**Hand-over note: visit to the national railway's spare-parts service**

They are preparing a framework tender for their parts depots, 200 vehicles a year. Trucks with drivers now bring totes of brake blocks and bearings to the picking stations, and drivers are hard to find. They want a driverless roller-top vehicle that carries two totes, one behind the other, each on its own powered rollers. It exchanges them sideways with fixed conveyors.

**Already there**
- Totes of 800 × 600 × 465 mm, 8 kg empty, with up to 250 kg in each. The 800 mm side lies along the aisle.
- Fixed conveyors in pairs, 940 mm between centres, with roller tops 625 mm above the floor.
- Each pair stands in a bay 3.5 m long, open only to the aisle. The vehicle must keep 0.5 m from the racks at both ends.
- Floor charging plates, 48 V, 20 mm high.

**Targets**
- At most 2300 mm long and 1000 mm wide over everything, and 550 kg empty, which is what the workshop lifts take.
- 40 m/min on the straight with both totes full.
- One tote across in 6 s.
- An 8 h shift on one charge.
- Floors are dry and indoors, with dips of up to 5 mm under a 2 m straightedge. IP20 is enough.
- People walk in the same aisles, so EN ISO 3691-4 applies.
- The depots' own fitters must be able to change the battery and the power electronics with hand tools, with the conveyors in place.

Price weighs most in the award. We need a factory cost near €25,000.

We can saw, laser cut, bend, weld, machine, coat and assemble in house. Our suppliers cover castings, forgings, stampings, extrusions, spinnings, gears, plastic and rubber mouldings, springs and electronics.

The designer's answer:

## What the bay and the totes fix

Two 800 mm totes at 940 mm centres take 1740 mm. Guides 836 mm apart leave each tote 18 mm on either side. With a divider and two end boxes the body becomes 2000 mm long, or 2062 over the safety edges. The bay then has (3500 − 2062)/2 = 719 mm free at each end. The body is 850 mm wide; the isolator knob and antenna make it 881.

The first budget was 400 kg empty, but the parts as drawn add up to about 460 kg, so with two totes of 258 kg I size the running gear for 975 kg.

A full tote that reaches its stop at 0.188 m/s carries ½ × 258 × 0.188² = 4.6 J. If the buffer gives 4 mm, the blow is 2 × 4.6/0.004 = 2300 N.

## Getting into the bay sideways

| Running gear | Result |
|---|---|
| Two fixed driven wheels, casters | Must turn at the station. A corner swings √(1031² + 425²) = 1115 mm from the middle, 690 beyond the flank, where the station stands |
| Four steered drives | Moves any way, but needs eight motors and four slewing bearings; the cost aim rules it out |
| **Two steered drives, four casters** | Moves any way with four motors |

The drives stand on the centre line, 1100 mm apart. The casters stand at ±300 and ±780 mm and take the payload: 975 × 9.81 − 2 × 1450 = 6.7 kN, or 1.7 kN each. If a twisted floor leaves two at opposite corners to carry it all, each has 3.3 kN, or 340 kg, against a rating of 400 kg.

Casters that stand square to a new direction must first swing round. Twin crowned wheels roll round the swivel instead of scrubbing; I estimate 320 N for all four, still to be tested.

## Keeping grip over a 5 mm dip

Each drive unit slides on four 25 mm posts in ball bushings, with ±10 mm of travel. A 250 mm swing arm would tilt the steering axis by 2.3° at 10 mm; posts keep it upright. Four springs of 270 N and nearly 40 kg of drive unit put about 1450 N on each tyre. A 5 mm dip takes off only 5 × 18 = 90 N.

- **Thrust:** 1.27 N m × 40 × 0.89 = 45 N m at the wheel, so 2 × 45/0.1 = 900 N. This needs a friction of 900/2900 = 0.31. Rolling at 1% takes about 96 N.
- **Speed:** 3000/40 = 75 rpm on a 200 mm tyre is 47 m/min.
- **Gearbox:** rated 110 N m against a peak of 90. Its bearings, good for 675 kg, carry the wheel directly.
- **Brakes:** 2 N m × 40 = 80 N m a wheel, 1600 N in all. At a friction of 0.5 the tyres slip first, at 1450 N.
- **Cheek:** 1450 N at 50 mm and 900 N sideways at 100 mm give 162 N m. Beside the gearbox bore, 46 mm of 19 mm plate sees 59 MPa of the 225 at which S235 of this thickness yields. At the welded top the sideways arm is 229 mm: 279 N m on 83 × 20 mm give 50 MPa, and the weld's fatigue life has still to be worked out.

## Steering, and seven cables through it

A 200 W servo turns the unit at 200:1, which gives 0.64 × 200 × 0.8 = 102 N m and 90°/s. Scrubbing on the spot needs about 0.9 × 1450 × 0.07/4 = 23 N m. Steering ends at ±110°, and buffered pins stop it at 113°.

Seven cables pass through each slewing ring. About a metre of each lies coiled above it and winds or opens as the unit turns, so no slip ring is needed. Many of the others run in a trough along each side.

## Passing a full tote over the edge

Motorised rollers would need several motors and controllers a station. One 15 N m gearmotor with chains from roller to roller drives all eight, so the first roller already pulls the tote in. Rolling at 5% and 0.5 m/s² need (127 + 129) × 0.03 = 7.7 N m.

Chains of 32 links on 15 teeth set the roller pitch at 107.95 mm. The outer rollers end 17 mm inside the flanks. At 60 rpm a tote needs 725/188 = 3.9 s to clear the vehicle, after 0.8 s for lowering the stops.

Sprung stops hold the totes and rise if power fails. A light beam along each edge bars driving while a tote bridges the gap.

## Steel that needs no press tools

The frame is 16.2 m of 60 × 40 × 3 tube, about 70 kg. A plate chassis would need large openings for both drive units, and would still need uprights to carry the conveyors. At 200 vehicles a year, laser and brake avoid the price of press tools.

| Pieces | Material | Process and what it asks |
|---|---|---|
| Frame tubes, 28 | S235 | Sawn square, welded |
| Skins, doors, deck pans | DC01, 1.5–2 mm | Laser, bend, powder; hand-touched edges broken |
| Tote guide caps | Stainless 304 | Laser, bend; totes would rub paint off |
| Electrics panel, shelves | Galvanised DX51D | Laser, bend; no paint needed indoors |
| Drive-unit plates, cheeks | S235, 12–20 mm | Laser; seats machined, after welding on weldments |
| Wheel hub | Ductile iron | Sand cast with draft, turned |
| Tyre | TPU | Moulded onto the hub |
| Steering pinion | 16MnCr5 | Hobbed, case hardened |
| Rollers | S235 tube, C45 sprocket | Turned ends welded in, the C45 preheated |
| Conveyor rails, crossmembers, stop brackets | S235, 3–5 mm | Laser, bend, weld |
| Reset-button cups | DC01 | Spun |

Motors, gearboxes, slewing rings, bushings, casters, chains, sensors and electronics are bought, but for our own input and output boards.

## One shift, and safe stopping

The pack holds 48 V × 60 Ah = 2880 Wh. An estimated average of 330 W gives 8.7 h. Sprung pads, free at 10 mm and pushed in at 25, meet the 20 mm floor plates; free at 15, they would only just touch a plate that lies in a 5 mm dip. Their 15 mm of stroke puts the battery tray at 50 mm, which leaves 3 mm between the pack and the rails above it.

Each end has a safety scanner and a safety edge. The flanks have neither, so sideways movement is held to 0.15 m/s. A stop button, an edge or overspeed stops the vehicle, drops the two main contactors and closes the brakes.

The four stop buttons stand in the end caps, 670 mm above the floor, where someone standing can reach them; low in the flanks, at 103 and 177 mm, they would be out of reach. A cup for stop and reset together would be 146 mm wide, too much for the 112 mm caps, so the stop buttons have none. Their barrels hang 19 mm outside the conveyor rail, clear of the chains. The reset buttons stay in the flanks, in cups that keep knocks off them.

## Building it, and reaching it later

Frame and skins are welded and coated as one. Casters and complete drive units go in from below, each unit on four M10 screws. Shelves and the drive panel are lowered in, then the two finished conveyors and the end caps with their stop buttons.

The battery slides out sideways after its cover, two screws and two plugs. Halfway it stops at a sprung plunger, which the fitter pulls to take the pack right out. Six drives, three contactors and the fuse come out through a 434 × 144 mm opening behind the control panel. A hand lever on each brake lets a dead vehicle be pushed.

## Check against the brief

| Target | Verdict |
|---|---|
| Station pitch, roller height | Met: 940 and 625 mm |
| 250 kg in each tote | To be tested |
| 0.5 m in the bay | Met: 719 mm |
| 2300 × 1000 mm | Met: 2062 × 881 mm as drawn; the flank edges may stand out up to 75 mm a side |
| 550 kg empty | Met by estimate: about 460 kg |
| 40 m/min, straight | Met by calculation: 47 |
| Tote across in 6 s | To be tested; 4.7 s without speed ramps, 5.2 s with the slower arrival, and up to 75/188 = 0.4 s more to clear the flank edges and 0.188/(2 × 0.5) = 0.2 s to get up to speed, 5.8 s in all; if it runs over, the stops must drop faster |
| 8 h | To be tested; 8.7 h leaves little for an ageing pack: 8 × 330 = 2640 Wh is 92% of a new one, so it misses once 8% is lost. A larger pack or a lower draw must be settled before release |
| 5 mm dips | Met for the drives, ±10 mm; open for the unsprung casters |
| 20 mm charging plates | Met by calculation: the lowest fixed part is at 28 mm, and a plate that lies in a 5 mm dip still pushes the pads in by 15 − 10 = 5 mm |
| IP20, EN ISO 3691-4 | IP20 to be tested. EN ISO 3691-4 not met yet: the flanks must get safety edges, then it is to be tested and assessed |
| Service with conveyors in place | Met for battery, drives, contactors and fuse, though the drives pass under the opening's edge by only 2 mm and the 32 kg pack needs a table or two fitters; to be tested for the converter, bus block and precharge module, which sit mostly below the opening; if they don't come out, the panel must be laid out anew |
| €25,000 | Not costed, so still open: the parts list must be priced before we bid. Two drive units, one motor a station, stock tube and bent sheet serve it |

Weak spots I accept or must test:
- Unguarded flanks make curves and docking slow. Even at 0.15 m/s they can pin someone against the station, so each flank must get a safety edge. At that speed the loaded vehicle goes 3 mm until the edge trips, 3 in the next 20 ms and 0.15²/(2 × 900/975) = 12 mm while it brakes, so the edge must give at least 18 mm. Its place has still to be worked out: the flank has room for it from end to end only above 408 mm, where it would miss a foot or someone lying on the floor, and lower down it must leave the battery cover and hatches free. The gap to the station may grow. The model below has no flank edges yet, and its release waits for them.
- The load stops are rated 2500 N against 2300. The crossmember beside them reaches about 220 of 235 MPa if its ends turn freely, before local bending of its leg at the weld; this must be tested. That is too little to keep 258 kg aboard, so the conveyor slows each tote to half speed from the far photocell on, 92 mm before the stop, which halves the blow to 1150 N and costs about 0.5 s.
- With no other tote aboard, a leaving one can put 2.53 kN on the outer roller, 133 mm outside the nearest caster contact. That is 337 N m against (4513 − 2900) × 0.245 = 395, so the casters on the far side keep only a little load; this must be tested. Totes therefore cross one at a time: the controller locks the second conveyor meanwhile. If those casters do lift, the drive units hang on the frame after 10 mm, and 4513 × 0.245 = 1106 N m keeps the vehicle from tipping over.
- The casters are unsprung, so one may lift on a twisted floor. How far the frame gives must be worked out before release; if that is too little for the 5 mm dips, one pair of casters needs a rocking axle.

design.py (build123d, millimetres) builds the pieces and their assembly, and ends with product, the parts list, where each made piece names the folder of its shop programs. Its other words: bodies: what moves as one, the first standing still; joins: how the copies of a body hold; joints: a tree, each at 0 in the pose drawn; stops: copies that meet at the end of a range; couples: gears, screws, belts and cables; rolls: how it runs on the floor; springs: their two ends; cables: drawn only; order: each copy with the way it comes from, and how far; show: about six seconds of the product at work; along: threaded on before the wire is fixed; carries: the load of its use; yearly: how many are made in a year; spec: the ratings, loads, sizes and flows of such a product; drives: what moves each axis; tools: tool points with their payload. Part 1 of 5:

FILE: design.py
"""Two-station roller-top transport AMR: welded chassis, two sprung steer-drive units, four casters, two chain-driven conveyors.

x runs across the vehicle, y along it (the front is at -y), z up. But for the side walls, battery and electrics, the front half is the rear half turned by 180 degrees.
"""
from functools import cache
from math import acos, cos, degrees, pi, radians, sin, tan

from build123d import *


# ---- Body
HALF_W, HALF_L = 425, 1000
SKIN, THIN, GAP = 2, 1.5, 2
EDGE_BREAK, SQUARE_HOLE = 0.3, 12  # large sheet that a hand meets has its cut edges brushed on the flat blank, but for holes under this size
Z_SKIRT, Z_TOE, Z_LEDGE, Z_PANEL, Z_BROW, Z_DECK, Z_SEAM, Z_BAND, Z_TOP = 30, 70, 160, 203, 400, 458, 484, 555, 670
Y_SLOT, Y_PANEL, Y_TOE = 945, 976, 1010
IN_W = HALF_W - SKIN
FASCIA_CHAMFER, PANEL_R, SKIRT_LIP = 30, 12, 14
LAMP_X, LAMP_Z = 278, 110
OVAL_W, OVAL_H, OVAL_Z = 46, 26, 129
DRAIN_W, DRAIN_H = 64, 5
BUTTON_HOLE, EYE_HOLE = 22.3, 18.5  # IEC 60947-5-1 panel hole; M18 sensor barrel
CUPS = [(-435, 125, 0), (505, 155, 180)]  # y, z, turn
CUP_R, CUP_HOLE, CUP_DEPTH, CUP_FLOOR_R, CUP_MOUTH_R, CUP_BEND, CUP_SCREW_R = 48, 74, 20, 27, 34, 3, 42.5
STOP_BUTTON_AT, STOP_LEAD_X = (384, 970), 335  # in the end caps, outside the chains; the leads go down beside the upper rails
SIDE_LAMPS, EYE_Z = [(-517, 388), (-115, 388)], 383
ISOLATOR_Z, PORT_Z, PORT_D = 277, 97, 10
ANTENNA_AT = (330, 383)

# ---- Doors: openings as length of the hinged edge, and reach from it. Battery cover and control bay
END_DOOR, HATCH, SHORT_HATCH = (524, 163), (155, 307), (155, 248)
DOOR_TOP, HATCH_Y, HATCH_Z, DOOR_R = 385, -838, 138, 12
LATCH_X, LATCH_IN, DOOR_LAP = 185, 28, 8
PIVOT_IN, PIVOT_DEEP, DOOR_SWING = 20, 10, 111
LATCH_HOLE, LATCH_FLATS, CAM_PLAY = 22.5, 20.2, 0.5  # standard cut-out of a quarter-turn latch; the coats on door and stop take 0.3 of the cam's play
BATTERY_COVER, COVER_Z = (480, 160), 126
COVER_REACH = BATTERY_COVER[0] / 2 - LATCH_X
CONTROL_BAY, CONTROL_Z, BAY_DEEP, PANEL_SCREWS = (480, 170), 312, 22, (452, 120)
DISPLAY_AT, DISPLAY_CUT, DISPLAY_SCREWS = (-95, 0), (190, 136), (206, 120)
START_BUTTONS = [(150, -25), (150, 25)]

# ---- Chassis of 60 x 40 x 3 tube
TUBE_H, TUBE_W, TUBE_WALL, TUBE_R = 60, 40, 3, 5
RAIL_X, RAIL_END, Z_LOW = 300, Y_SLOT - SKIN, 170
Z_SHELF, Z_UPPER = Z_LOW + TUBE_H, Z_DECK - TUBE_W
HANGER_X, HANGER_Y, OUTRIGGER_Y = 200, RAIL_END - TUBE_W / 2, 310
END_CROSS_Y = HANGER_Y - TUBE_W  # behind the hangers, which leaves the scanner its pocket
UPPER_X = IN_W - TUBE_H / 2
PAD = 10
CASTER_Y, CASTER_HOLES, CASTER_D, CASTER_TRAIL = 780, (80, 105), 100, 55
CASTER_TRACK, CASTER_TREAD, CASTER_CROWN = 27, 24, 2.5  # twin crowned wheels roll round the swivel: under 6630 N all four casters turn at 320 N (friction 0.5)
TRAY_Z, TRAY_FRONT, BATTERY = 50, 398, (2 * RAIL_X + TUBE_W, 400, 115)
Z_BATTERY, BATTERY_FRONT, BATTERY_SCREWS, BATTERY_PLUG = TRAY_Z + SKIN, 3, [(-80, 188), (80, 188)], (-150, 120)  # y, z
BATTERY_DATA_Y = -100
PLUNGER_X, PLUNGER_Z, PLUNGER_STROKE, BATTERY_DRAW = -370, 107, 9, 340  # the pack stops before its middle passes the tray's edge
BATTERY_PLAY = 2  # on each side of the pack
TRAY_WALL = BATTERY[1] / 2 + BATTERY_PLAY + SKIN
CHARGE_X, CHARGE_Y, CHARGE_STUD_X, CHARGE_PAD_X, CHARGE_EAR = -170, -160, 68, 32, 6  # between the tracks of tyres and casters
CHARGE_DEEP, CHARGE_PAD_Z, CHARGE_STROKE = 22, 10, 15  # for a ramped floor plate 20 high
TROUGH_X, TROUGH_W, TROUGH_H, TROUGH_END = RAIL_X + TUBE_W / 2, 44, 28, 730
EDGE_Z, EDGE_SCREWS, EDGE_CABLE_X = (Z_SKIRT + Z_TOE) / 2, [130 * k for k in range(-3, 4)], 345
EDGE_Y, EDGE_H, EDGE_DEEP, EDGE_RUBBER = RAIL_END + TUBE_H, 25, 8, 20  # the rubber gives by half of what stands before its channel
Y_EDGE = EDGE_Y + EDGE_DEEP + EDGE_RUBBER
SCANNER_Y, SCANNER_Z, SCANNER_HEAD, SCANNER_GAP = 952, 96, 60, 5
SCANNER_W, SCANNER_H, SCANNER_BASE, SCANNER_SCREWS = 80, 95, 50, [(x, z) for x in (-28, 28) for z in (12, 38)]
BRACKET_T, BRACKET_SCREWS, SCANNER_SET = 3, [(x, END_CROSS_Y) for x in (-25, 25)], (8, 4)  # slots set the scanner along the vehicle and in height
SCANNER_BACK, EDGE_HOLE = SCANNER_Y - SCANNER_W / 2, 10
GUIDE_SCREW_X = 75

# ---- Steer-drive units
DRIVE_Y, WHEEL_R, TYRE_W, HUB_R, HUB_HALF = 550, 100, 70, 93, 37
REDUCTION, STEER_RANGE, STEER_STOP, TRAVEL = 40, 110, 113, 10
PLATE, FACING, GRINDING, Z_BASE, Z_MOUNT = 12, 1, 0.5, 229, 275  # the seats on welded pieces are faced, and the mounting plate is ground
MOUNT_PLATE = PLATE - GRINDING
CARRIER, CARRIER_PAD, CARRIER_PAD_W, CARRIER_SCREW_X, CARRIER_BAR = 12, 14, 50, 218, 40
Z_RING, Z_MOUNT_TOP, Z_PAD = Z_BASE + PLATE - FACING, Z_MOUNT + MOUNT_PLATE, Z_UPPER - CARRIER_PAD
Z_CARRIER = Z_PAD - CARRIER
MODULE, RING_TEETH, PINION_TEETH, BACKLASH = 2, 125, 25, 0.15
MESH_R = MODULE * (RING_TEETH + PINION_TEETH) / 2
Z_TEETH, FACE_W, PINION_HUB = 245, 22, 11
CAP_D, CAP_H, SWITCH_GAP, SWITCH_ANGLE = 36, 5, 1, 118  # the pinion's cap trips the limit switches at 111 degrees
Z_SWITCH = Z_TEETH + FACE_W + CAP_H + SWITCH_GAP
ENCODER_ANGLE = -11 * 360 / RING_TEETH
BASE_R, PINION_ARM_R, ENCODER_ARM_R, BUFFER_R = 100, 42, 34, 10
RING_BORE, RING_PILOT, RING_SEAT, RING_SPIGOT, INNER_PCD, OUTER_PCD = 84, 96, 172, 190, 130, 220
CHEEK, CHEEK_X, CHEEK_R, CHEEK_TOP = 20, 40, 68, 74
BOX_PILOT, BOX_FLANGE, BOX_FLANGE_T, BOX_PCD, BOX_L = 90, 118, 8, 109, 64  # wheel gearbox, size 90
BOX_X, OUTPUT_Z, OUTPUT_D, OUTPUT_PCD = -CHEEK_X - FACING, 38, 63, 50  # output flange after ISO 9409-1, size 50
HUB_WEB, HUB_GROOVES, GROOVE_W, GROOVE_DEEP = (-5, 8), (-27, -9, 9, 27), 4, 1
REDUCER_L, REDUCER_PILOT, REDUCER_PCD, SHAFT_D, KEY_W, KEY_DEEP = 84, 40, 52, 16, 5, 2.3  # DIN 6885 key 5 x 5
SERVO, SERVO_PILOT, SERVO_PCD, SERVO_SHAFT = 60, 50, 70, 14  # 60 mm servo flange
TRACTION_L, STEERING_L, BRAKE_L, BRAKE_PCD = 112, 84, 34, 46
ENCODER_PILOT, ENCODER_PCD, ENCODER_SHAFT, ENCODER_L = 20, 30, 10, 45
POST_X, POST_Y, POST_D, POST_PILOT, POST_SUNK, POST_FLATS = 160, 150, 25, 24, 6, 22
POSTS = [(sx * POST_X, sy * POST_Y) for sx in (-1, 1) for sy in (-1, 1)]
BUSH_D, BUSH_UP, BUSH_DOWN, BUSH_FLANGE_D, BUSH_FLANGE, BUSH_PCD = 45, 100, 65, 74, 10, 60  # flanged linear ball bushing 25 x 45, triple length
MOUNT_R, ARM_W, LUG_W = 130, 84, 44
CUSHION, CUSHION_BORE, CUSHION_D, END_WASHER = Z_CARRIER - Z_MOUNT - BUSH_UP - TRAVEL, POST_D - 1, 44, 4
Z_POST_FOOT = Z_MOUNT - BUSH_DOWN - TRAVEL - CUSHION
POST_L = Z_CARRIER + POST_SUNK - Z_POST_FOOT
# 4.5 N/mm and 270 N a spring: each tyre carries 1450 N, and the casters keep a third of the empty vehicle's weight.
SPRING_D, SPRING_WIRE, SPRING_COILS, SPRING_FREE, SPRING_L = 58, 4.5, 6, 165, Z_CARRIER - Z_MOUNT_TOP
CLAMP_Z, CLAMP_SCREW_X = Z_CARRIER - 14, 50
TRAY_W, TRAY_L, Z_NOTCH = 64, 160, 2 * WHEEL_R + 4
COIL_R, COIL_TURNS, COIL_DROP = 70, 1.5, 66  # a metre of each cable lies coiled over the ring, and winds up or opens as the unit steers
LOOP = [(-36, 8), (-24, 6), (-12, 5), (0, 5), (12, 6), (24, 7), (36, 4)]  # place in the clamp and size of the seven cables to a unit
RELEASE_SWITCH, RELEASE_SEAT = (14, 14, 26), 30  # its face stands 1 mm from the brake lever while this is home

# ---- Conveyors
STATION_Y, DIVIDER, GUIDE_Y = 470, 52, 888
ROLLER_D, ROLLER_WALL, ROLLER_Z, ROLLERS = 60, 1.5, 595, 8
CHAIN_PITCH, CHAIN_ROLLER, TOOTH_W, SPROCKET_TEETH, LINKS = 12.7, 8.51, 7.2, 15, 32  # ISO 606 08B
ROLLER_PITCH = (LINKS - SPROCKET_TEETH) * CHAIN_PITCH / 2
ROLLER_XS = [(k - (ROLLERS - 1) / 2) * ROLLER_PITCH for k in range(ROLLERS)]
SPROCKET_R, SPROCKET_TIP = CHAIN_PITCH / 2 / sin(pi / SPROCKET_TEETH), 32.5
SEAT_R, FLANK_R, SEAT_ANGLE, FLANK_ANGLE = 4.3, 17.4, 62, 17
ROWS = (27, 7)  # the chains' middles, from the sprocket's outer end
IDLE_Y, CHAIN_Y, IDLE_RAIL, RAIL, RAIL_FLANGE, RAIL_TOP, RAIL_SCREW = 45, 936, 3, 4, 40, 32, 22  # inner faces of the two rails
PLUG_Y, SPROCKET_Y, PLUG_FLANGE, SPROCKET_COLLAR = IDLE_Y + 5, CHAIN_Y - 5, 3, 41
ROLLER_L = SPROCKET_Y - SPROCKET_COLLAR - PLUG_Y - PLUG_FLANGE
AXLE_D, AXLE_L, AXLE_THREAD, SPACER_L = 15, CHAIN_Y - IDLE_Y, 20, 5.8
AXLE_TAIL, TOMMY_HOLE, IDLE_BEARING, AXLE_FLOAT = 13, 5, 19, 2  # the idle end lies in a slot, and its bearing floats
MOTOR_ANGLE, GEARMOTOR_Y, GEARMOTOR_L, GEARMOTOR_PCD, GEARMOTOR_SHAFT = -48, 884, 160, 104, 15
GEARMOTOR_PILOT, MOTOR_SLIDE, BRACKET_W, BRACKET_H, BRACKET_LEG = 40, 4, 124, 92, 43
MOTOR_X, MOTOR_Z = ROLLER_XS[0] + ROLLER_PITCH * cos(radians(MOTOR_ANGLE)), ROLLER_Z + ROLLER_PITCH * sin(radians(MOTOR_ANGLE))
Z_PAN, PAN_END = Z_DECK + THIN, CHAIN_Y + RAIL_FLANGE
CAP_SCREWS, SIDE_SCREW_Y, SIDE_SCREW_ZS = [105 * k for k in range(-3, 4)], 966, (597, 648)
END_SCREWS, END_SCREW_Y = (-300, 0, 300), 986
CROSS_X, CROSS_Z, CROSS_W, CROSS_H, CROSS_WALL = 2 * ROLLER_PITCH, 550, 50, 32, 4  # the crossmembers take the blow on the load stops
LOAD_STOPS, STOP_Z, STOP_STROKE, STOP_SCREWS = [(-3 * ROLLER_PITCH, 640), (3 * ROLLER_PITCH, 420)], CROSS_Z - 6, 28, (48, 48)
STOP_HEAD, STOP_HEAD_D = (614, 648), 32
STOP_BAR, STOP_BAR_W, CYLINDER_D, CYLINDER_L, CYLINDER_FLANGE, STOP_STEM = 5, 90, 50, 76, 6, 20
GUARD_Y = GUIDE_Y + 3.5
GLAND_AT, GLAND_D = (258, 590), 40  # clear of all electrics
GLAND_WAYS = [(7, (0, 0)), *zip((5, 5, 4, 4, 4, 4), [(0, 12), (10, 6), (-10, 6), (10, -6), (-10, -6), (0, -12)])]  # gear motor, load stops, light beams
BEAM_X, BEAM_Z, BEAM_D, BEAM_PITCH, BEAM_L, BEAM_HOLE = 410, 643, 18, 1, 28, 16  # a light beam along each transfer edge, outside the last roller
TOTE, TOTE_WALL, TOTE_RIB, TOTE_YS = (600, 800, 465), 4, 16, (-480, 464)

# ---- Electrics
END_SHELF_Y, END_SHELF_D, END_SHELF_SCREW, SHELF_HALF = 812, 134, 45, 318
Z_GEAR = Z_SHELF + SKIN
# The drive panel stands upright behind the control bay. Drives, contactors and fuse lie in line with the bay's opening; the modules below them clip on a rail.
POWER_X, POWER_HALF, POWER_LOW, POWER_TOP, WING = -100, 230, 190, 388, 90
BEARER_Y, BEARER_W, BEARER_H, WING_SCREW_XS = 250, 50, 25, (28, 76)
POWER_Z, DRIVE_W, DRIVE_YS, GEAR_W, GEAR_PITCH = 322, 38, (193, 151, 109), 56, (88, 60)
POWER_RAIL_Z, BUS_Y, CONVERTER_Y, PRECHARGE_Y = 214, -5, 130, -130
LONG_FOOT, SHORT_FOOT, DRIVE_H, SWITCHGEAR_H, MODULE_H, PLUG_H = 53, 35, 95, 60, 78, 12
DIN_X, DIN_L, DIN_SCREW = -115, 350, 150
CONTROLLER_X, RADIO_X, SOUNDER_X, SAFETY_X, RELAY_X, TERMINALS_X = -210, -170, -245, -85, -23, 20
BOARD_X, BOARD, BOARD_SCREWS, BOARD_UP, PLUG_ROW, PLUG_PITCH = 170, (180, 100, 1.6), (170, 90), 10, 41, 17
Z_BOARD = Z_SHELF + BOARD_UP

CLEAR = {3: 3.4, 4: 4.5, 5: 5.5, 6: 6.6, 8: 9, 10: 11, 12: 13.5}
CLINCH, RIVET_NUT = {3: 4.2, 4: 5.4}, {4: 6, 6: 9}  # holes for self-clinching nuts and standoffs, and for rivet nuts
PITCH = {3: 0.5, 4: 0.7, 5: 0.8, 6: 1, 8: 1.25, 10: 1.5, 12: 1.75, 16: 2, 18: 2.5}
X, Y, Z = Vector(1, 0, 0), Vector(0, 1, 0), Vector(0, 0, 1)


# ======================================================================== sketching
def level(z):
    """x and y at height z; it faces up."""
    return Plane.XY.offset(z)


def across(y):
    """x and z at y; it faces -y."""
    return Plane.XZ.offset(-y)


def along(x):
    """y and z at x; it faces +x."""
    return Plane.YZ.offset(x)


def polar(r, angle):
    return r * cos(radians(angle)), r * sin(radians(angle))


def circle_of(d, count, first=0):
    return [polar(d / 2, first + 360 * k / count) for k in range(count)]


def corners_of(w, h, x=0, y=0):
    return [(x + sx * w / 2, y + sy * h / 2) for sx in (-1, 1) for sy in (-1, 1)]


def mirrored(half):
    """The corners of one half, and on round the other."""
    return half + [(-c[0], *c[1:]) for c in reversed(half)]


def outline(plane, corners):
    """A closed outline; a corner's third number is its radius."""
    with BuildSketch(plane) as s:
        Polygon(*[c[:2] for c in corners], align=None)
        for c in corners:
            if len(c) > 2:
                fillet(s.vertices().sort_by_distance((c[0], c[1], 0))[0], c[2])
    return s.sketch


def oblong(plane, w, h, r=0, spots=((0, 0),)):
    with BuildSketch(plane) as s:
        with Locations(*spots):
            RectangleRounded(w, h, r) if r else Rectangle(w, h)
    return s.sketch


def discs(plane, d, spots=((0, 0),)):
    with BuildSketch(plane) as s:
        with Locations(*spots):
            Circle(d / 2)
    return s.sketch


def slots(plane, length, w, spots, turn=0):
    with BuildSketch(plane) as s:
        with Locations(*spots):
            SlotOverall(length, w, rotation=turn)
    return s.sketch


def flatted(plane, d, flats, spots=((0, 0),)):
    """Rounds with two flats, along the plane's x."""
    return discs(plane, d, spots) & oblong(plane, d + 1, flats, spots=spots)


def bent_corners(path, t, r):
    """Both faces of a sheet of thickness t that lies to the left of the path, bent with inside radius r."""
    points = [Vector(*p) for p in path]
    lefts = [Z.cross(b - a).normalized() for a, b in zip(points, points[1:])]
    near, far = [], []
    for k, p in enumerate(points):
        a, b = lefts[max(k - 1, 0)], lefts[min(k, len(lefts) - 1)]
        q, turn = p + (a + b) * (t / (1 + a.dot(b))), a.cross(b).Z
        radii = ((), ()) if abs(turn) < 1e-9 else ((r + t,), (r,)) if turn > 0 else ((r,), (r + t,))
        near.append((p.X, p.Y, *radii[0]))
        far.append((q.X, q.Y, *radii[1]))
    return near + far[::-1]


def bent(plane, path, t, r=None):
    return outline(plane, bent_corners(path, t, r or t))


def chamfered(profile):
    """Points (radius, z) of a turned profile; a point's third number is its chamfer."""
    points = []
    for k, p in enumerate(profile):
        here = Vector(*p[:2])
        for other in (profile[k - 1], profile[(k + 1) % len(profile)]) if len(p) > 2 else (None,):
            q = here + (Vector(*other[:2]) - here).normalized() * p[2] if other else here
            points.append((round(q.X, 4), round(q.Y, 4)))
    return points


def turned(profile):
    return outline(Plane.XZ, chamfered(profile))


def tube_section(plane, w, h):
    with BuildSketch(plane) as s:
        RectangleRounded(w, h, TUBE_R)
        RectangleRounded(w - 2 * TUBE_WALL, h - 2 * TUBE_WALL, TUBE_R - TUBE_WALL, mode=Mode.SUBTRACT)
    return s.sketch


def gear(plane, teeth):
    """20 degree involute teeth, one of them on +x."""
    pitch = MODULE * teeth / 2
    base, root, tip, low = pitch * cos(radians(20)), pitch - 1.25 * MODULE, pitch + MODULE, pitch - 0.7 * MODULE
    involute = lambda r: tan(acos(base / r)) - acos(base / r)
    half = lambda r: degrees((pi * MODULE / 2 - BACKLASH) / (2 * pitch) + involute(pitch) - involute(r))
    step, waist = 360 / teeth, (low + tip) / 2
    foot = min(half(low) + degrees(0.42 * MODULE / root), 0.48 * step)
    side = [(root, foot), (root + 0.15 * MODULE, half(low) + 0.3 * (foot - half(low))), (low, half(low)), (waist, half(waist)), (tip, half(tip))]
    tooth = [(r, -a) for r, a in side] + [(tip, 0)] + side[::-1] + [(root, step / 2)]
    points = [polar(r, a + k * step) for k in range(teeth) for r, a in tooth]
    points.append(points[0])
    return plane * Face(Wire([Edge.make_three_point_arc(*points[k:k + 3]) for k in range(0, len(points) - 1, 2)]))


def tooth_gap():
    """One side of a sprocket's gap on +x: the bottom, the seat's end, the flank's middle and its end."""
    def flank(turn):
        (cx, cy), (fx, fy) = polar(SEAT_R + FLANK_R, 180 - SEAT_ANGLE), polar(FLANK_R, turn - SEAT_ANGLE)
        return SPROCKET_R + cx + fx, cy + fy
    return (SPROCKET_R - SEAT_R, 0), flank(0), flank(FLANK_ANGLE / 2), flank(FLANK_ANGLE)


def tooth_gaps(plane):
    bottom, seat, middle, end = tooth_gap()
    flip = lambda p: (p[0], -p[1])
    with BuildSketch() as gap:
        with BuildLine():
            ThreePointArc(flip(end), flip(middle), flip(seat))
            ThreePointArc(flip(seat), bottom, seat)
            ThreePointArc(seat, middle, end)
            Polyline(end, (end[0] + 3, 0), flip(end))
        make_face()
    with BuildSketch(plane) as s:
        with PolarLocations(0, SPROCKET_TEETH):
            add(gap.sketch)
    return s.sketch


def cut(sketch, depth):
    """Takes the sketch out of the piece, from its plane inward."""
    extrude(sketch, -depth, mode=Mode.SUBTRACT)


def drill(plane, d, spots, depth):
    cut(discs(plane, d, spots), depth)


def blind_thread(plane, d, depth):
    """A tapped blind hole with its drilled run-out and point."""
    core, deep = (d - PITCH[d]) / 2, depth + 4 * PITCH[d]
    section = Plane(plane.origin, plane.x_dir, -plane.y_dir)
    revolve(outline(section, [(0, 0), (d / 2, 0), (d / 2, -depth), (core, -depth), (core, -deep), (0, -deep - 0.6 * core)]), Axis(plane.origin, plane.z_dir), mode=Mode.SUBTRACT)


def break_edges(sheet, size):
    """Chamfers the cut edges on both sides of a sheet. Screw holes stay square, for their heads and clinch nuts; size 0 leaves the piece as cut."""
    beside = {}
    for face in sheet.faces():
        for edge in face.edges():
            beside.setdefault(edge, []).append(face)
    sides, rim = list(sheet.faces().sort_by(SortBy.AREA)[-2:]), []
    for face in sides:
        for edge in face.edges():
            other = next(f for f in beside[edge] if f != face)
            runs_on = other.normal_at(edge @ 0.5).dot(face.normal_at(edge @ 0.5)) > 0.99
            if runs_on and other not in sides:
                sides.append(other)
            elif not runs_on and not (edge.is_closed and 2 * edge.radius < SQUARE_HOLE):
                rim.append(edge)
    if size:
        chamfer(rim, size)


def keyway(plane, bore, depth):
    reach = bore / 2 + KEY_DEEP
    cut(oblong(plane, reach, KEY_W, spots=[(reach / 2, 0)]), depth)


# ======================================================================== chassis
SHELF_SCREW_YS = [BEARER_Y, END_SHELF_Y - END_SHELF_SCREW, END_SHELF_Y + END_SHELF_SCREW]
DECK_SCREW_YS = [IDLE_Y - RAIL_SCREW, CHAIN_Y + RAIL_SCREW]
LOWER_SPAN, UPPER_SPAN = RAIL_X - TUBE_W / 2, UPPER_X - TUBE_H / 2


@cache
def make_lower_rail():
    with BuildPart() as p:
        extrude(tube_section(across(0), TUBE_W, TUBE_H), RAIL_END, both=True)
        drill(level(TUBE_H / 2), RIVET_NUT[6], [(0, s * y) for s in (-1, 1) for y in SHELF_SCREW_YS], TUBE_WALL)
        drill(along(TUBE_WALL - TUBE_W / 2), RIVET_NUT[6], [(y, z - Z_LOW - TUBE_H / 2) for y, z in BATTERY_SCREWS], TUBE_WALL)
    return p.part


@cache
def make_end_crossmember():
    with BuildPart() as p:
        extrude(tube_section(along(0), TUBE_W, TUBE_H), LOWER_SPAN, both=True)
        drill(level(TUBE_WALL - TUBE_H / 2), RIVET_NUT[6], [(x, y - END_CROSS_Y) for x, y in BRACKET_SCREWS], TUBE_WALL)
    return p.part


@cache
def make_outrigger():
    with BuildPart() as p:
        extrude(tube_section(along(0), TUBE_W, TUBE_H), IN_W - TROUGH_X)
    return p.part


@cache
def make_upright():
    with BuildPart() as p:
        extrude(tube_section(level(0), TUBE_W, TUBE_H), Z_UPPER - Z_SHELF)
    return p.part


@cache
def make_hanger():
    with BuildPart() as p:
        extrude(tube_section(level(0), TUBE_H, TUBE_W), Z_SHELF - Z_SKIRT)
    return p.part


@cache
def make_bumper_beam():
    with BuildPart() as p:
        extrude(tube_section(along(0), TUBE_H, TUBE_W), IN_W, both=True)
        drill(across(TUBE_H / 2 - TUBE_WALL), 3, [(x, 0) for x in EDGE_SCREWS], TUBE_WALL)
        drill(across(-TUBE_H / 2), RIVET_NUT[4], [(s * GUIDE_SCREW_X, 0) for s in (-1, 1)], TUBE_WALL)
        drill(across(-TUBE_H / 2), EDGE_HOLE, [(EDGE_CABLE_X, 0)], TUBE_H)
    return p.part


@cache
def make_upper_rail():
    with BuildPart() as p:
        extrude(tube_section(across(0), TUBE_H, TUBE_W), HALF_L - SKIN, both=True)
        drill(level(TUBE_W / 2), RIVET_NUT[6], [(0, s * y) for s in (-1, 1) for y in DECK_SCREW_YS], TUBE_WALL)
    return p.part


@cache
def make_drive_crossmember():
    with BuildPart() as p:
        extrude(tube_section(along(0), TUBE_H, TUBE_W), UPPER_SPAN, both=True)
    return p.part


@cache
def make_caster_pad():
    with BuildPart() as p:
        extrude(oblong(level(0), CASTER_HOLES[0] + 36, CASTER_HOLES[1] + 36, 10), PAD)
        drill(level(PAD), 10, corners_of(*CASTER_HOLES), PAD)
    return p.part


@cache
def make_carrier_pad():
    with BuildPart() as p:
        extrude(oblong(level(0), CARRIER_PAD_W, CARRIER_PAD_W, 8), CARRIER_PAD)
        drill(level(CARRIER_PAD), 10, [(0, 0)], CARRIER_PAD)
    return p.part


@cache
def make_battery_tray(edge=EDGE_BREAK):
    wall, deep = TRAY_WALL, Z_LOW - SKIN - TRAY_Z
    with BuildPart() as p:
        extrude(bent(along(-TRAY_FRONT), [(-wall - 15, deep), (-wall, deep), (-wall, 0), (wall, 0), (wall, deep), (wall + 15, deep)], SKIN), TRAY_FRONT + BATTERY[0] / 2)
        drill(level(SKIN), 5, [(CHARGE_X + s * CHARGE_STUD_X, CHARGE_Y) for s in (-1, 1)], SKIN)
        drill(across(wall - SKIN), CLEAR[12], [(PLUNGER_X, PLUNGER_Z - TRAY_Z)], SKIN)
        break_edges(p.part, edge)
    return p.part


@cache
def make_cable_trough():
    with BuildPart() as p:
        extrude(bent(across(0), [(0, TROUGH_H), (0, 0), (TROUGH_W, 0), (TROUGH_W, TROUGH_H)], THIN), TROUGH_END, both=True)
    return p.part


# ======================================================================== skin
def side_wall(doors, button_holes, edge):
    """Its outer face is x = 0. doors: further openings (width, height, corner radius, y, z)."""
    lip_end, relief = Y_SLOT - 10, Z_SKIRT + 3 * SKIN
    half = [(lip_end + 3, relief), (lip_end + 3, Z_SKIRT), (Y_TOE, Z_SKIRT), (Y_TOE, Z_TOE), (Y_SLOT, Z_TOE), (Y_SLOT, Z_BROW), (HALF_L, Z_BROW, 2 * SKIN), (HALF_L, Z_DECK)]
    with BuildPart() as p:
        extrude(outline(along(0), mirrored(half)), -SKIN)
        extrude(bent(across(0), [(-SKIRT_LIP, Z_SKIRT), (0, Z_SKIRT), (0, relief + 1)], SKIN), lip_end, both=True)  # stiffening lip
        for w, h, r, y, z in [(size[1], size[0], DOOR_R, s * (HATCH_Y + size[1] / 2), HATCH_Z) for size, s in ((HATCH, 1), (SHORT_HATCH, -1))] + doors:
            cut(oblong(along(0), w, h, r, [(y, z)]), SKIN)
        drill(along(0), CUP_HOLE, [c[:2] for c in CUPS], SKIN)
        drill(along(0), CLINCH[3], [(y + s * CUP_SCREW_R, z) for y, z, _ in CUPS for s in (-1, 1)], SKIN)
        drill(along(0), EYE_HOLE, [(s * STATION_Y, EYE_Z) for s in (-1, 1)], SKIN)
        drill(along(0), BUTTON_HOLE, button_holes, SKIN)
        drill(along(0), PORT_D, [(0, PORT_Z)], SKIN)
        break_edges(p.part, edge)
    return p.part


@cache
def make_switch_side_wall(edge=EDGE_BREAK):
    return side_wall([], [*SIDE_LAMPS, (0, ISOLATOR_Z)], edge)


@cache
def make_door_side_wall(edge=EDGE_BREAK):
    return side_wall([(*CONTROL_BAY, 2 * SKIN, 0, CONTROL_Z), (*BATTERY_COVER, DOOR_R, 0, COVER_Z)], [ANTENNA_AT], edge)


FASCIA_PATH = mirrored([(HALF_W, Y_SLOT - HALF_L), (HALF_W, -FASCIA_CHAMFER), (HALF_W - FASCIA_CHAMFER, 0)])
PANEL_PATH = mirrored([(HALF_W, Y_SLOT - Y_PANEL), (HALF_W, 0)])


@cache
def make_lamp_fascia(edge=EDGE_BREAK):
    with BuildPart() as p:
        extrude(bent(level(0), FASCIA_PATH, SKIN), Z_LEDGE - Z_TOE)
        drill(across(-SKIN), BUTTON_HOLE, [(s * LAMP_X, LAMP_Z - Z_TOE) for s in (-1, 1)], SKIN)
        cut(slots(across(-SKIN), OVAL_W, OVAL_H, [(0, OVAL_Z - Z_TOE)]), SKIN)
        break_edges(p.part, edge)
    return p.part


@cache
def make_slot_channel(edge=EDGE_BREAK):
    """Floor, back and roof of the scanner's slot; y = 0 is the back, z = 0 the floor."""
    floor, roof, high = HALF_L - SKIN - Y_SLOT, Y_PANEL - SKIN - Y_SLOT, Z_PANEL - Z_LEDGE
    corner, pocket = FASCIA_CHAMFER - 1, SCANNER_HEAD + 2 * SCANNER_GAP
    with BuildPart() as p:
        extrude(bent(along(0), [(floor, 0), (0, 0), (0, high), (roof, high)], SKIN), IN_W, both=True)
        for s in (-1, 1):
            cut(outline(level(0), [(s * IN_W, floor - corner), (s * IN_W, floor), (s * (IN_W - corner), floor)]), SKIN)
            cut(outline(level(high + SKIN), [(s * (IN_W + 1), roof - PANEL_R - 1), (s * (IN_W + 1), roof + 1), (s * (IN_W - PANEL_R - 1), roof + 1), (s * (IN_W - PANEL_R - 1), roof),
                                             (s * IN_W, roof, PANEL_R + 0.5), (s * IN_W, roof - PANEL_R - 1)]), SKIN)
        cut(slots(level(0), 2 * pocket, pocket, [(0, SCANNER_Y - Y_SLOT - pocket / 2)], 90), SKIN)  # clear of the scanner's head all round
        cut(oblong(across(-SKIN), pocket, 2 * (SCANNER_Z + SCANNER_H + SCANNER_GAP - Z_LEDGE), 4), 3 * SKIN)
        break_edges(p.part, edge)
    return p.part


@cache
def make_end_panel(edge=EDGE_BREAK):
    with BuildPart() as p:
        extrude(bent(level(0), PANEL_PATH, SKIN, PANEL_R), Z_BROW - Z_PANEL)
        cut(oblong(across(-SKIN), *END_DOOR, DOOR_R, [(0, DOOR_TOP - END_DOOR[1] / 2 - Z_PANEL)]), SKIN)
        break_edges(p.part, edge)
    return p.part


@cache
def make_brow(edge=EDGE_BREAK):
    high = Z_DECK - Z_BROW
    with BuildPart() as p:
        extrude(bent(along(0), [(Y_SLOT - HALF_L, 0), (0, 0), (0, high), (-30, high)], SKIN), IN_W, both=True)
        cut(oblong(level(high), 2 * TUBE_H + 6, 80, spots=[(s * IN_W, 0) for s in (-1, 1)]), 3 * SKIN)  # for the upper rails
        drill(level(high), CLEAR[4], [(x, END_SCREW_Y - HALF_L) for x in END_SCREWS], SKIN)
        drill(level(high), EDGE_HOLE + 1, [(s * STOP_LEAD_X, END_SCREW_Y - HALF_L) for s in (-1, 1)], SKIN)
        break_edges(p.part, edge)
    return p.part


def door(size, latches, edge):
    """x runs along the hinged edge of its opening, y away from that edge, z outward."""
    with BuildPart() as p:
        extrude(oblong(level(0), size[0] - 2 * GAP, size[1] - 2 * GAP, DOOR_R - GAP, [(0, size[1] / 2)]), -SKIN)
        cut(flatted(level(0), LATCH_HOLE, LATCH_FLATS, [(x, size[1] - LATCH_IN) for x in latches]), SKIN)
        break_edges(p.part, edge)
    return p.part


@cache
def make_end_door(edge=EDGE_BREAK):
    return door(END_DOOR, (-LATCH_X, LATCH_X), edge)


@cache
def make_side_hatch(edge=EDGE_BREAK):
    return door(HATCH, (0,), edge)


@cache
def make_short_hatch(edge=EDGE_BREAK):
    return door(SHORT_HATCH, (0,), edge)


@cache
def make_battery_cover(edge=EDGE_BREAK):
    """Its origin is the middle of its opening; y points down and z outward."""
    w, h = BATTERY_COVER
    with BuildPart() as p:
        extrude(oblong(level(0), w - 2 * GAP, h - 2 * GAP, DOOR_R - GAP), -SKIN)
        extrude(oblong(level(0), 20, 2 * GAP, spots=[(s * LATCH_X, h / 2 - GAP) for s in (-1, 1)]), -SKIN)  # feet that stand on the sill
        cut(flatted(level(0), LATCH_HOLE, LATCH_FLATS, [(s * LATCH_X, 0) for s in (-1, 1)]), SKIN)
        break_edges(p.part, edge)
    return p.part


@cache
def make_control_bay(edge=EDGE_BREAK):
    """A shallow box behind the wall's opening; z = 0 is its floor's face."""
    w, h = CONTROL_BAY
    sides = lambda size: mirrored([(-size / 2 - SKIN, BAY_DEEP - SKIN), (-size / 2 - SKIN, -SKIN)])
    with BuildPart() as p:
        extrude(bent(along(0), sides(h), SKIN), w / 2 - 2 * SKIN, both=True)
        extrude(bent(across(0), sides(w), SKIN), h / 2 - 2 * SKIN, both=True)
        cut(oblong(level(0), PANEL_SCREWS[0] - 18, DISPLAY_CUT[1] + 8, 3), SKIN)  # fuse, contactors and drives go straight in and out here
        drill(level(0), CLINCH[4], corners_of(*PANEL_SCREWS), SKIN)
        break_edges(p.part, edge)
    return p.part


@cache
def make_control_panel(edge=EDGE_BREAK):
    with BuildPart() as p:
        extrude(oblong(level(0), CONTROL_BAY[0] - 8, CONTROL_BAY[1] - 8, 6), -SKIN)
        cut(oblong(level(0), DISPLAY_CUT[0] + 1, DISPLAY_CUT[1] + 1, 2, [DISPLAY_AT]), SKIN)
        drill(level(0), CLINCH[4], corners_of(*DISPLAY_SCREWS, *DISPLAY_AT), SKIN)
        drill(level(0), BUTTON_HOLE, START_BUTTONS, SKIN)
        drill(level(0), CLEAR[4] + 0.5, corners_of(*PANEL_SCREWS), SKIN)
        break_edges(p.part, edge)
    return p.part


def door_stop(length):
    with BuildPart() as p:
        extrude(oblong(level(0), length, 20, 2, [(0, 10 - DOOR_LAP)]), -SKIN)
    return p.part


@cache
def make_door_stop():
    return door_stop(2 * LATCH_X + 80)


@cache
def make_hatch_stop():
    return door_stop(HATCH[0] - 55)


CUP_PATH = [(0, -CUP_DEPTH), (CUP_FLOOR_R, -CUP_DEPTH), (CUP_MOUTH_R, 0), (CUP_R, 0)]
CUP_SCREWS = circle_of(2 * CUP_SCREW_R, 2)


@cache
def make_reset_cup():
    with BuildPart() as p:
        revolve(bent(Plane.XZ, CUP_PATH, THIN, CUP_BEND), Axis.Z)
        drill(level(THIN - CUP_DEPTH), BUTTON_HOLE, [(0, 0)], THIN)
        drill(level(THIN), CLEAR[3], CUP_SCREWS, THIN)
    return p.part


EDGE_SECTION = [(y, s * z) for s, run in ((1, 1), (-1, -1)) for y, z in
                [(0, EDGE_H / 2), (EDGE_DEEP, EDGE_H / 2), (EDGE_DEEP, 8.5), (EDGE_DEEP - 1.5, 8.5), (EDGE_DEEP - 1.5, EDGE_H / 2 - 1.5), (1.5, EDGE_H / 2 - 1.5)][::run]]


@cache
def make_edge_channel():
    with BuildPart() as p:
        extrude(outline(along(0), EDGE_SECTION), IN_W - 1, both=True)
        drill(across(0), CLEAR[3], [(x, 0) for x in EDGE_SCREWS], 1.5)
        drill(across(0), EDGE_HOLE, [(EDGE_CABLE_X, 0)], 1.5)
    return p.part


@cache
def make_scanner_bracket():
    """An angle under the end crossmember; its origin is the lower edge of the scanner's back."""
    high = Z_LOW - SCANNER_Z
    with BuildPart() as p:
        extrude(bent(along(0), [(0, 0), (0, high), (END_CROSS_Y - 18 - SCANNER_BACK, high)], BRACKET_T), SCANNER_W / 2, both=True)
        cut(slots(level(high), CLEAR[6] + SCANNER_SET[0], CLEAR[6], [(x, y - SCANNER_BACK) for x, y in BRACKET_SCREWS], 90), BRACKET_T)
        cut(slots(across(-BRACKET_T), CLEAR[5] + SCANNER_SET[1], CLEAR[5], SCANNER_SCREWS, 90), BRACKET_T)
    return p.part


DRIVE_SPOTS = [[(s * y, POWER_Z) for s in (-1, 1)] for y in DRIVE_YS]  # y and z of the traction, steering and conveyor drives, front and rear
K3_AT, FUSE_AT, K2_AT, K1_AT = corners_of(*GEAR_PITCH, 0, POWER_Z)
UNIT_SCREWS = ([(y, z + s * LONG_FOOT) for pair in DRIVE_SPOTS for y, z in pair for s in (-1, 1)]
               + [(y + s * SHORT_FOOT, z) for y, z in (K1_AT, K2_AT, K3_AT, FUSE_AT) for s in (-1, 1)])
POWER_RAIL_SCREWS = [(s * DIN_SCREW, POWER_RAIL_Z) for s in (-1, 1)]


@cache
def make_drive_panel():
    """x = 0 is the face toward the control bay. Two wings with feet brace it on the bearers, and the cables lie over its top flange."""
    low, high, inner = Z_GEAR + 3 * SKIN, POWER_TOP - 3 * SKIN, POWER_HALF - SKIN
    foot = [(inner, low + 1), (inner, Z_GEAR), (BEARER_Y + 12, Z_GEAR)]
    with BuildPart() as p:
        extrude(bent(level(low), [(WING, POWER_HALF), (0, POWER_HALF), (0, -POWER_HALF), (WING, -POWER_HALF)], SKIN), high - low)
        extrude(bent(across(0), [(20, POWER_TOP), (0, POWER_TOP), (0, high - 1)], SKIN), POWER_HALF - 10, both=True)
        extrude(oblong(along(0), 2 * POWER_HALF - 20, 2 * (low - POWER_LOW), 5, [(0, low)]), SKIN)
        for path in (foot, mirrored(foot)[len(foot):]):
            extrude(bent(along(14), path, SKIN), WING - 14)
        cut(outline(across(-POWER_HALF), [(25, high), (WING, low + 25), (WING, high)]), 2 * POWER_HALF)
        drill(level(Z_GEAR + SKIN), CLEAR[4] + 1.5, [(x, s * BEARER_Y) for x in WING_SCREW_XS for s in (-1, 1)], SKIN)
        drill(along(SKIN), CLINCH[4], UNIT_SCREWS + POWER_RAIL_SCREWS, SKIN)
    return p.part


@cache
def make_panel_bearer(edge=EDGE_BREAK):
    """A channel from rail to rail."""
    with BuildPart() as p:
        extrude(bent(along(0), mirrored([(BEARER_W / 2, SKIN - BEARER_H), (BEARER_W / 2, SKIN)]), SKIN), LOWER_SPAN - 5, both=True)
        extrude(oblong(level(0), 2 * SHELF_HALF, BEARER_W - 6 * SKIN, 5), SKIN)
        drill(level(SKIN), CLEAR[6] + 1, [(s * RAIL_X, 0) for s in (-1, 1)], SKIN)
        drill(level(SKIN), CLINCH[4], [(POWER_X + x, 0) for x in WING_SCREW_XS], SKIN)
        break_edges(p.part, edge)
    return p.part


BOARD_HOLES = corners_of(*BOARD_SCREWS) + [(PLUG_PITCH / 2, s * (PLUG_ROW - 8)) for s in (-1, 1)]
BOARD_POSTS = [(BOARD_X + x, y) for x, y in BOARD_HOLES]


@cache
def make_control_shelf():
    half = END_SHELF_D / 2
    with BuildPart() as p:
        extrude(bent(along(0), [(-half, 15), (-half, 0), (half, 0), (half, 15)], SKIN), SHELF_HALF, both=True)
        drill(level(SKIN), CLEAR[6] + 1, corners_of(2 * RAIL_X, 2 * END_SHELF_SCREW), SKIN)
        drill(level(SKIN), CLINCH[4], [(DIN_X + s * DIN_SCREW, 0) for s in (-1, 1)], SKIN)
        drill(level(SKIN), CLINCH[3], BOARD_POSTS, SKIN)
    return p.part


@cache
def make_io_board():
    with BuildPart() as p:
        extrude(oblong(level(0), *BOARD[:2]), BOARD[2])
        drill(level(BOARD[2]), 3.2, BOARD_HOLES, BOARD[2])
    return p.part


# ======================================================================== steer-drive unit
PINION_AT, ENCODER_AT = polar(MESH_R, 90), polar(MESH_R, 90 + ENCODER_ANGLE)
REDUCER_SCREWS, SERVO_SCREWS = circle_of(REDUCER_PCD, 4, 45), circle_of(SERVO_PCD, 4, 45)
ENCODER_HOLES, ENCODER_SCREWS = circle_of(ENCODER_PCD, 3), circle_of(ENCODER_PCD, 3, 90 + ENCODER_ANGLE)
INNER_SCREWS, OUTER_SCREWS = circle_of(INNER_PCD, 8, 22.5), circle_of(OUTER_PCD, 8, 22.5)
BOX_SCREWS, HUB_SCREWS, BRAKE_SCREWS = circle_of(BOX_PCD, 8, 22.5), circle_of(OUTPUT_PCD, 8), circle_of(BRAKE_PCD, 3, 90)
BUSH_SCREWS, FIXTURE_HOLES = circle_of(BUSH_PCD, 4), [polar(BASE_R - 7, angle) for angle in (210, 330)]
BUSH_HOLES = [(x + dx, y + dy) for x, y in POSTS for dx, dy in BUSH_SCREWS]
CARRIER_SCREWS, CLAMP_SCREWS = corners_of(2 * CARRIER_SCREW_X, 2 * POST_Y), [(s * CLAMP_SCREW_X, -POST_Y) for s in (-1, 1)]


def flank_of(arm_r):
    """How far the base plate's straight flank faces round from an arm of that end radius."""
    return degrees(acos((BASE_R - arm_r) / MESH_R))


MEETS = degrees(acos((BASE_R + BUFFER_R) / MESH_R))
STOP_PINS = [polar(MESH_R, 90 + STEER_STOP + flank_of(PINION_ARM_R) - MEETS), polar(MESH_R, 90 + ENCODER_ANGLE - STEER_STOP - flank_of(ENCODER_ARM_R) + MEETS)]
LIMIT_SWITCHES = [polar(MESH_R, 90 + s * SWITCH_ANGLE) for s in (-1, 1)]


@cache
def make_base_plate():
    left, right = 90 + flank_of(PINION_ARM_R), 90 + ENCODER_ANGLE - flank_of(ENCODER_ARM_R)
    outer = 90 + ENCODER_ANGLE / 2 - degrees(pi / 2 - acos((PINION_ARM_R - ENCODER_ARM_R) / (Vector(*PINION_AT) - Vector(*ENCODER_AT)).length))
    on = lambda centre, r, angle: Vector(*centre) + Vector(*polar(r, angle))
    lobes = [((0, 0), BASE_R, left, right + 360), (ENCODER_AT, ENCODER_ARM_R, right, outer), (PINION_AT, PINION_ARM_R, outer, left)]
    with BuildPart() as p:
        with BuildSketch():
            with BuildLine():
                arcs = [ThreePointArc(on(c, r, a), on(c, r, (a + b) / 2), on(c, r, b)) for c, r, a, b in lobes]
                for k, arc in enumerate(arcs):
                    Line(arcs[k - 1] @ 1, arc @ 0)
            make_face()
        extrude(amount=PLATE)
        for d, spot in ((RING_PILOT, (0, 0)), (REDUCER_PILOT, PINION_AT), (ENCODER_PILOT, ENCODER_AT)):
            drill(level(PLATE), d, [spot], PLATE)
        drill(level(PLATE), RING_SEAT, [(0, 0)], FACING)
        drill(level(PLATE), 8, INNER_SCREWS, PLATE)
        drill(level(PLATE), CLEAR[5], FIXTURE_HOLES, PLATE)
        drill(level(PLATE), CLEAR[5], [(PINION_AT[0] + x, PINION_AT[1] + y) for x, y in REDUCER_SCREWS], PLATE)
        drill(level(PLATE), CLEAR[3], [(ENCODER_AT[0] + x, ENCODER_AT[1] + y) for x, y in ENCODER_SCREWS], PLATE)
    return p.part


@cache
def make_motor_cheek():
    """Its origin is the wheel's axis on the face toward the wheel; y is up."""
    top, notch = Z_BASE - WHEEL_R, TRAY_W / 2 + 0.5
    with BuildPart() as p:
        extrude(discs(level(0), 2 * CHEEK_R), -CHEEK)
        extrude(outline(level(0), mirrored([(CHEEK_R, 0), (CHEEK_TOP, top), (notch, top), (notch, Z_NOTCH - WHEEL_R, 4)])), -CHEEK)  # the notch lets the cables out
        drill(level(0), BOX_FLANGE + 4, [(0, 0)], FACING)
        drill(level(0), BOX_PILOT, [(0, 0)], CHEEK)
        drill(level(0), 5, BOX_SCREWS, CHEEK)
        chamfer(p.edges().filter_by(GeomType.CIRCLE).filter_by(lambda e: abs(e.radius - BOX_PILOT / 2) < 0.01).sort_by(Axis.Z)[-1], 0.4)
    return p.part


@cache
def make_cable_tray():
    """A channel under the base plate that keeps the cables off the tyre; they are tied at its ends."""
    with BuildPart() as p:
        extrude(bent(along(0), mirrored([(-TRAY_W / 2, Z_BASE - Z_NOTCH), (-TRAY_W / 2, 0)]), SKIN), TRAY_L / 2, both=True)
        cut(slots(level(SKIN), 8, 3, corners_of(TRAY_L - 20, TRAY_W - 24)), SKIN)
    return p.part

@cache
def make_mounting_plate():
    with BuildPart() as p:
        with BuildSketch():
            Circle(MOUNT_R)
            for spots, wide in ((POSTS, ARM_W), (STOP_PINS + LIMIT_SWITCHES, LUG_W)):
                for end in spots:
                    SlotCenterPoint(Vector(*end) / 2, end, wide)
        extrude(amount=MOUNT_PLATE)
        drill(level(MOUNT_PLATE), RING_SPIGOT, [(0, 0)], MOUNT_PLATE)
        drill(level(MOUNT_PLATE), BUSH_D + 1, POSTS, MOUNT_PLATE)  # the bushings find their places on the posts before their screws go in
        drill(level(MOUNT_PLATE), 6, BUSH_HOLES, MOUNT_PLATE)
        drill(level(MOUNT_PLATE), CLEAR[10], OUTER_SCREWS + STOP_PINS, MOUNT_PLATE)
        drill(level(MOUNT_PLATE), 12, LIMIT_SWITCHES, MOUNT_PLATE)
    return p.part


@cache
def make_carrier():
    """The frame that holds the four posts parallel; the whole unit hangs on it by four screws."""
    ear, half = CARRIER_SCREW_X + CARRIER_BAR / 2, CARRIER_PAD_W / 2
    side = [(ear, POST_Y + half, 12), (ear, POST_Y - half, 12), (POST_X + CARRIER_BAR / 2, POST_Y - half, 12)]
    with BuildPart() as p:
        extrude(outline(level(0), mirrored([(x, -y, r) for x, y, r in side] + side[::-1])), CARRIER)
        cut(oblong(level(CARRIER), 2 * POST_X - CARRIER_BAR, 2 * POST_Y - 20, 40), CARRIER)
        drill(level(POST_SUNK), POST_PILOT, POSTS, POST_SUNK)
        drill(level(CARRIER), CLEAR[12], POSTS, CARRIER)
        drill(level(CARRIER), CLEAR[10] + 1, CARRIER_SCREWS, CARRIER)
        drill(level(CARRIER), 5, corners_of(2 * CLAMP_SCREW_X, 2 * POST_Y), CARRIER)  # it fits either way round
    return p.part


TIGHT = 0.01  # off the radius of a seat whose outer ring turns: N7
HUB_SEAT, HUB_SPOT, HUB_SPOT_D, HUB_BORE = BOX_X + OUTPUT_Z, HUB_WEB[1] - 2, 66, 25
RIM = [(r, z + dz) for z in HUB_GROOVES for r, dz in ((HUB_R, -GROOVE_W / 2), (HUB_R - GROOVE_DEEP, -GROOVE_W / 2), (HUB_R - GROOVE_DEEP, GROOVE_W / 2), (HUB_R, GROOVE_W / 2))]  # the grooves key the tyre
HUB = [(OUTPUT_D / 2, -HUB_HALF), (HUB_R, -HUB_HALF, 1), *RIM, (HUB_R, HUB_HALF, 1), (HUB_SPOT_D / 2, HUB_HALF), (HUB_SPOT_D / 2, HUB_SPOT), (HUB_BORE / 2, HUB_SPOT), (HUB_BORE / 2, HUB_SEAT), (OUTPUT_D / 2, HUB_SEAT)]
HUB_POCKETS = [[(0, s * (HUB_HALF + 4)), (0, web), (HUB_R - 11, web, 6), (HUB_R - 8, s * (HUB_HALF + 4))] for s, web in zip((-1, 1), HUB_WEB)]
PILOT_R, POST_THREAD = POST_PILOT / 2 - 0.015, 30
POST = [(0, 0), (PILOT_R, 0, 0.5), (PILOT_R, -POST_SUNK - 1), (POST_D / 2, -POST_SUNK - 1), (POST_D / 2, -POST_L, 1), (0, -POST_L)]
COUNTERSINK = 11.2  # ISO 10642 M5
PINION_CAP = [(CLEAR[5] / 2, 0), (CAP_D / 2, 0), (CAP_D / 2, CAP_H, 0.5), (COUNTERSINK / 2, CAP_H), (CLEAR[5] / 2, CAP_H - (COUNTERSINK - CLEAR[5]) / 2)]
GEAR_R = MODULE * (PINION_TEETH + 2) / 2
PINION = [(SHAFT_D / 2, 0, 0.5), (14, 0, 0.5), (14, PINION_HUB), (GEAR_R, PINION_HUB), (GEAR_R, PINION_HUB + FACE_W), (SHAFT_D / 2, PINION_HUB + FACE_W, 0.5)]
ENCODER_HUB, ENCODER_FACE, ENCODER_GEAR_Z = 10, 10, Z_BASE + PLATE + 2
ENCODER_GEAR = [(ENCODER_SHAFT / 2, 0, 0.5), (13, 0, 0.5), (13, ENCODER_HUB), (GEAR_R, ENCODER_HUB), (GEAR_R, ENCODER_HUB + ENCODER_FACE), (ENCODER_SHAFT / 2, ENCODER_HUB + ENCODER_FACE, 0.5)]
PIN_L, PIN_R, PIN_THREAD = Z_MOUNT - Z_BASE + 1, 11, 18
STOP_PIN = [(0, 0), (PIN_R, 0, 0.5), (PIN_R, 14 - PIN_L), (7, 14 - PIN_L), (7, -PIN_L, 1), (0, -PIN_L)]
GUIDE_R, BARB_R, BARB_Z = RING_BORE / 2 - 0.1, RING_BORE / 2 + 0.4, -34.3  # the barb snaps under the inner ring
GUIDE_FOOT, GUIDE_SLITS, SLIT_W, SLIT_DEEP = BARB_Z - 4, 8, 6, 24  # the slits part the skirt into fingers that a hand pushes home
CABLE_GUIDE = [(39, GUIDE_FOOT, 1), (GUIDE_R - 0.5, GUIDE_FOOT), (BARB_R, BARB_Z - 1), (BARB_R, BARB_Z), (GUIDE_R, BARB_Z), (GUIDE_R, 0), (48, 0), (48, 5, 1), (39, 5, 3)]


@cache
def make_wheel_hub():
    with BuildPart() as p:
        revolve(turned(HUB), Axis.Z)
        for pocket in HUB_POCKETS:
            revolve(outline(Plane.XZ, pocket), Axis.Z, mode=Mode.SUBTRACT)
        drill(level(HUB_SPOT), CLEAR[6], HUB_SCREWS, HUB_SPOT - HUB_SEAT)
    return p.part


@cache
def make_tyre():  # thermoplastic polyurethane, 92 Shore A
    with BuildPart() as p:
        with BuildSketch(Plane.XZ) as s:
            with BuildLine():
                tread = ThreePointArc((WHEEL_R - 1.5, -TYRE_W / 2), (WHEEL_R, 0), (WHEEL_R - 1.5, TYRE_W / 2))
                Polyline(tread @ 1, (HUB_R, TYRE_W / 2), *RIM[::-1], (HUB_R, -TYRE_W / 2), tread @ 0)
            make_face()
            fillet(s.vertices().group_by(Axis.X)[-1], 3)
        revolve(axis=Axis.Z)
    return p.part


@cache
def make_guide_post():
    with BuildPart() as p:
        revolve(turned(POST), Axis.Z)
        blind_thread(level(0), 12, POST_THREAD)
        blind_thread(Plane((0, 0, -POST_L), X, -Z), 12, POST_THREAD)
        cut(oblong(level(CUSHION - POST_L), POST_D, 4, spots=[(0, s * (POST_FLATS / 2 + 2)) for s in (-1, 1)]), CUSHION)  # for a spanner
    return p.part


@cache
def make_pinion_cap():
    with BuildPart() as p:
        revolve(turned(PINION_CAP), Axis.Z)
    return p.part


@cache
def make_suspension_spring():
    with BuildPart() as p:
        extrude(discs(level(0), SPRING_D), SPRING_L)
        drill(level(SPRING_L), SPRING_D - 2 * SPRING_WIRE, [(0, 0)], SPRING_L)
    return p.part


@cache
def make_steering_pinion():
    with BuildPart() as p:
        revolve(turned(PINION), Axis.Z)
        cut(discs(level(PINION_HUB + FACE_W), 2 * GEAR_R + 2) - gear(level(PINION_HUB + FACE_W), PINION_TEETH), FACE_W)
        keyway(level(PINION_HUB + FACE_W), SHAFT_D, PINION_HUB + FACE_W)
    return p.part


@cache
def make_encoder_gear():
    with BuildPart() as p:
        revolve(turned(ENCODER_GEAR), Axis.Z)
        cut(discs(level(ENCODER_HUB + ENCODER_FACE), 2 * GEAR_R + 2) - gear(level(ENCODER_HUB + ENCODER_FACE), PINION_TEETH), ENCODER_FACE)
        drill(along(13), 4, [(0, 4)], 13)
    return p.part


@cache
def make_stop_pin():
    with BuildPart() as p:
        revolve(turned(STOP_PIN), Axis.Z)
        blind_thread(level(0), 10, PIN_THREAD)
    return p.part


@cache
def make_cable_guide():
    with BuildPart() as p:
        revolve(turned(CABLE_GUIDE), Axis.Z)
        with BuildSketch(level(GUIDE_FOOT)):
            with PolarLocations(GUIDE_R, GUIDE_SLITS):
                Rectangle(2 * SLIT_W, SLIT_W)
        extrude(amount=SLIT_DEEP, mode=Mode.SUBTRACT)
    return p.part


# ======================================================================== conveyor
GEARMOTOR_SCREWS = circle_of(GEARMOTOR_PCD, 4, 45)
SPIGOT_R = ROLLER_D / 2 - ROLLER_WALL - 0.15
BEARING_D, BEARING_W = 35, 11  # bearing 6202
BEARING_SEAT = [(15.5, BEARING_W + 1), (BEARING_D / 2 - TIGHT, BEARING_W + 1), (BEARING_D / 2 - TIGHT, 0, 0.5)]


def tooth_ring(middle):
    """The turned ring that a row of teeth is milled from."""
    a, b = middle - TOOTH_W / 2, middle + TOOTH_W / 2
    return [(SPROCKET_TIP - 4, a), (SPROCKET_TIP, a + 1), (SPROCKET_TIP, b - 1), (SPROCKET_TIP - 4, b)]


NECK_R = 23
PLUG_SEAT, PLUG_NOSE_R = [(r, z + IDLE_BEARING - 1) for r, z, *_ in BEARING_SEAT], 22  # the seat lies in a free nose, away from the weld
PLUG_L = PLUG_SEAT[0][1] + 3
ROLLER_PLUG = [(ROLLER_D / 2, 0, 0.5), (ROLLER_D / 2, PLUG_FLANGE), (SPIGOT_R, PLUG_FLANGE), (SPIGOT_R, 10, 1), (PLUG_NOSE_R, 10), (PLUG_NOSE_R, PLUG_L, 0.5), (15.5, PLUG_L), *PLUG_SEAT, (18, IDLE_BEARING - 2), (18, 0, 0.5)]
ROLLER_SPROCKET = [(NECK_R, 0, 0.5), *[q for row in ROWS[::-1] for q in [(NECK_R, row - TOOTH_W / 2), *tooth_ring(row), (NECK_R, row + TOOTH_W / 2)]], (NECK_R, SPROCKET_COLLAR - 4),
                   (ROLLER_D / 2, SPROCKET_COLLAR - 4), (ROLLER_D / 2, SPROCKET_COLLAR), (SPIGOT_R, SPROCKET_COLLAR), (SPIGOT_R, 53, 1), (15.5, 53), *BEARING_SEAT]
MOTOR_SPROCKET_L, MOTOR_ROW, MOTOR_HUB_R, SET_SCREW_Z = 27, 16, 18, 6
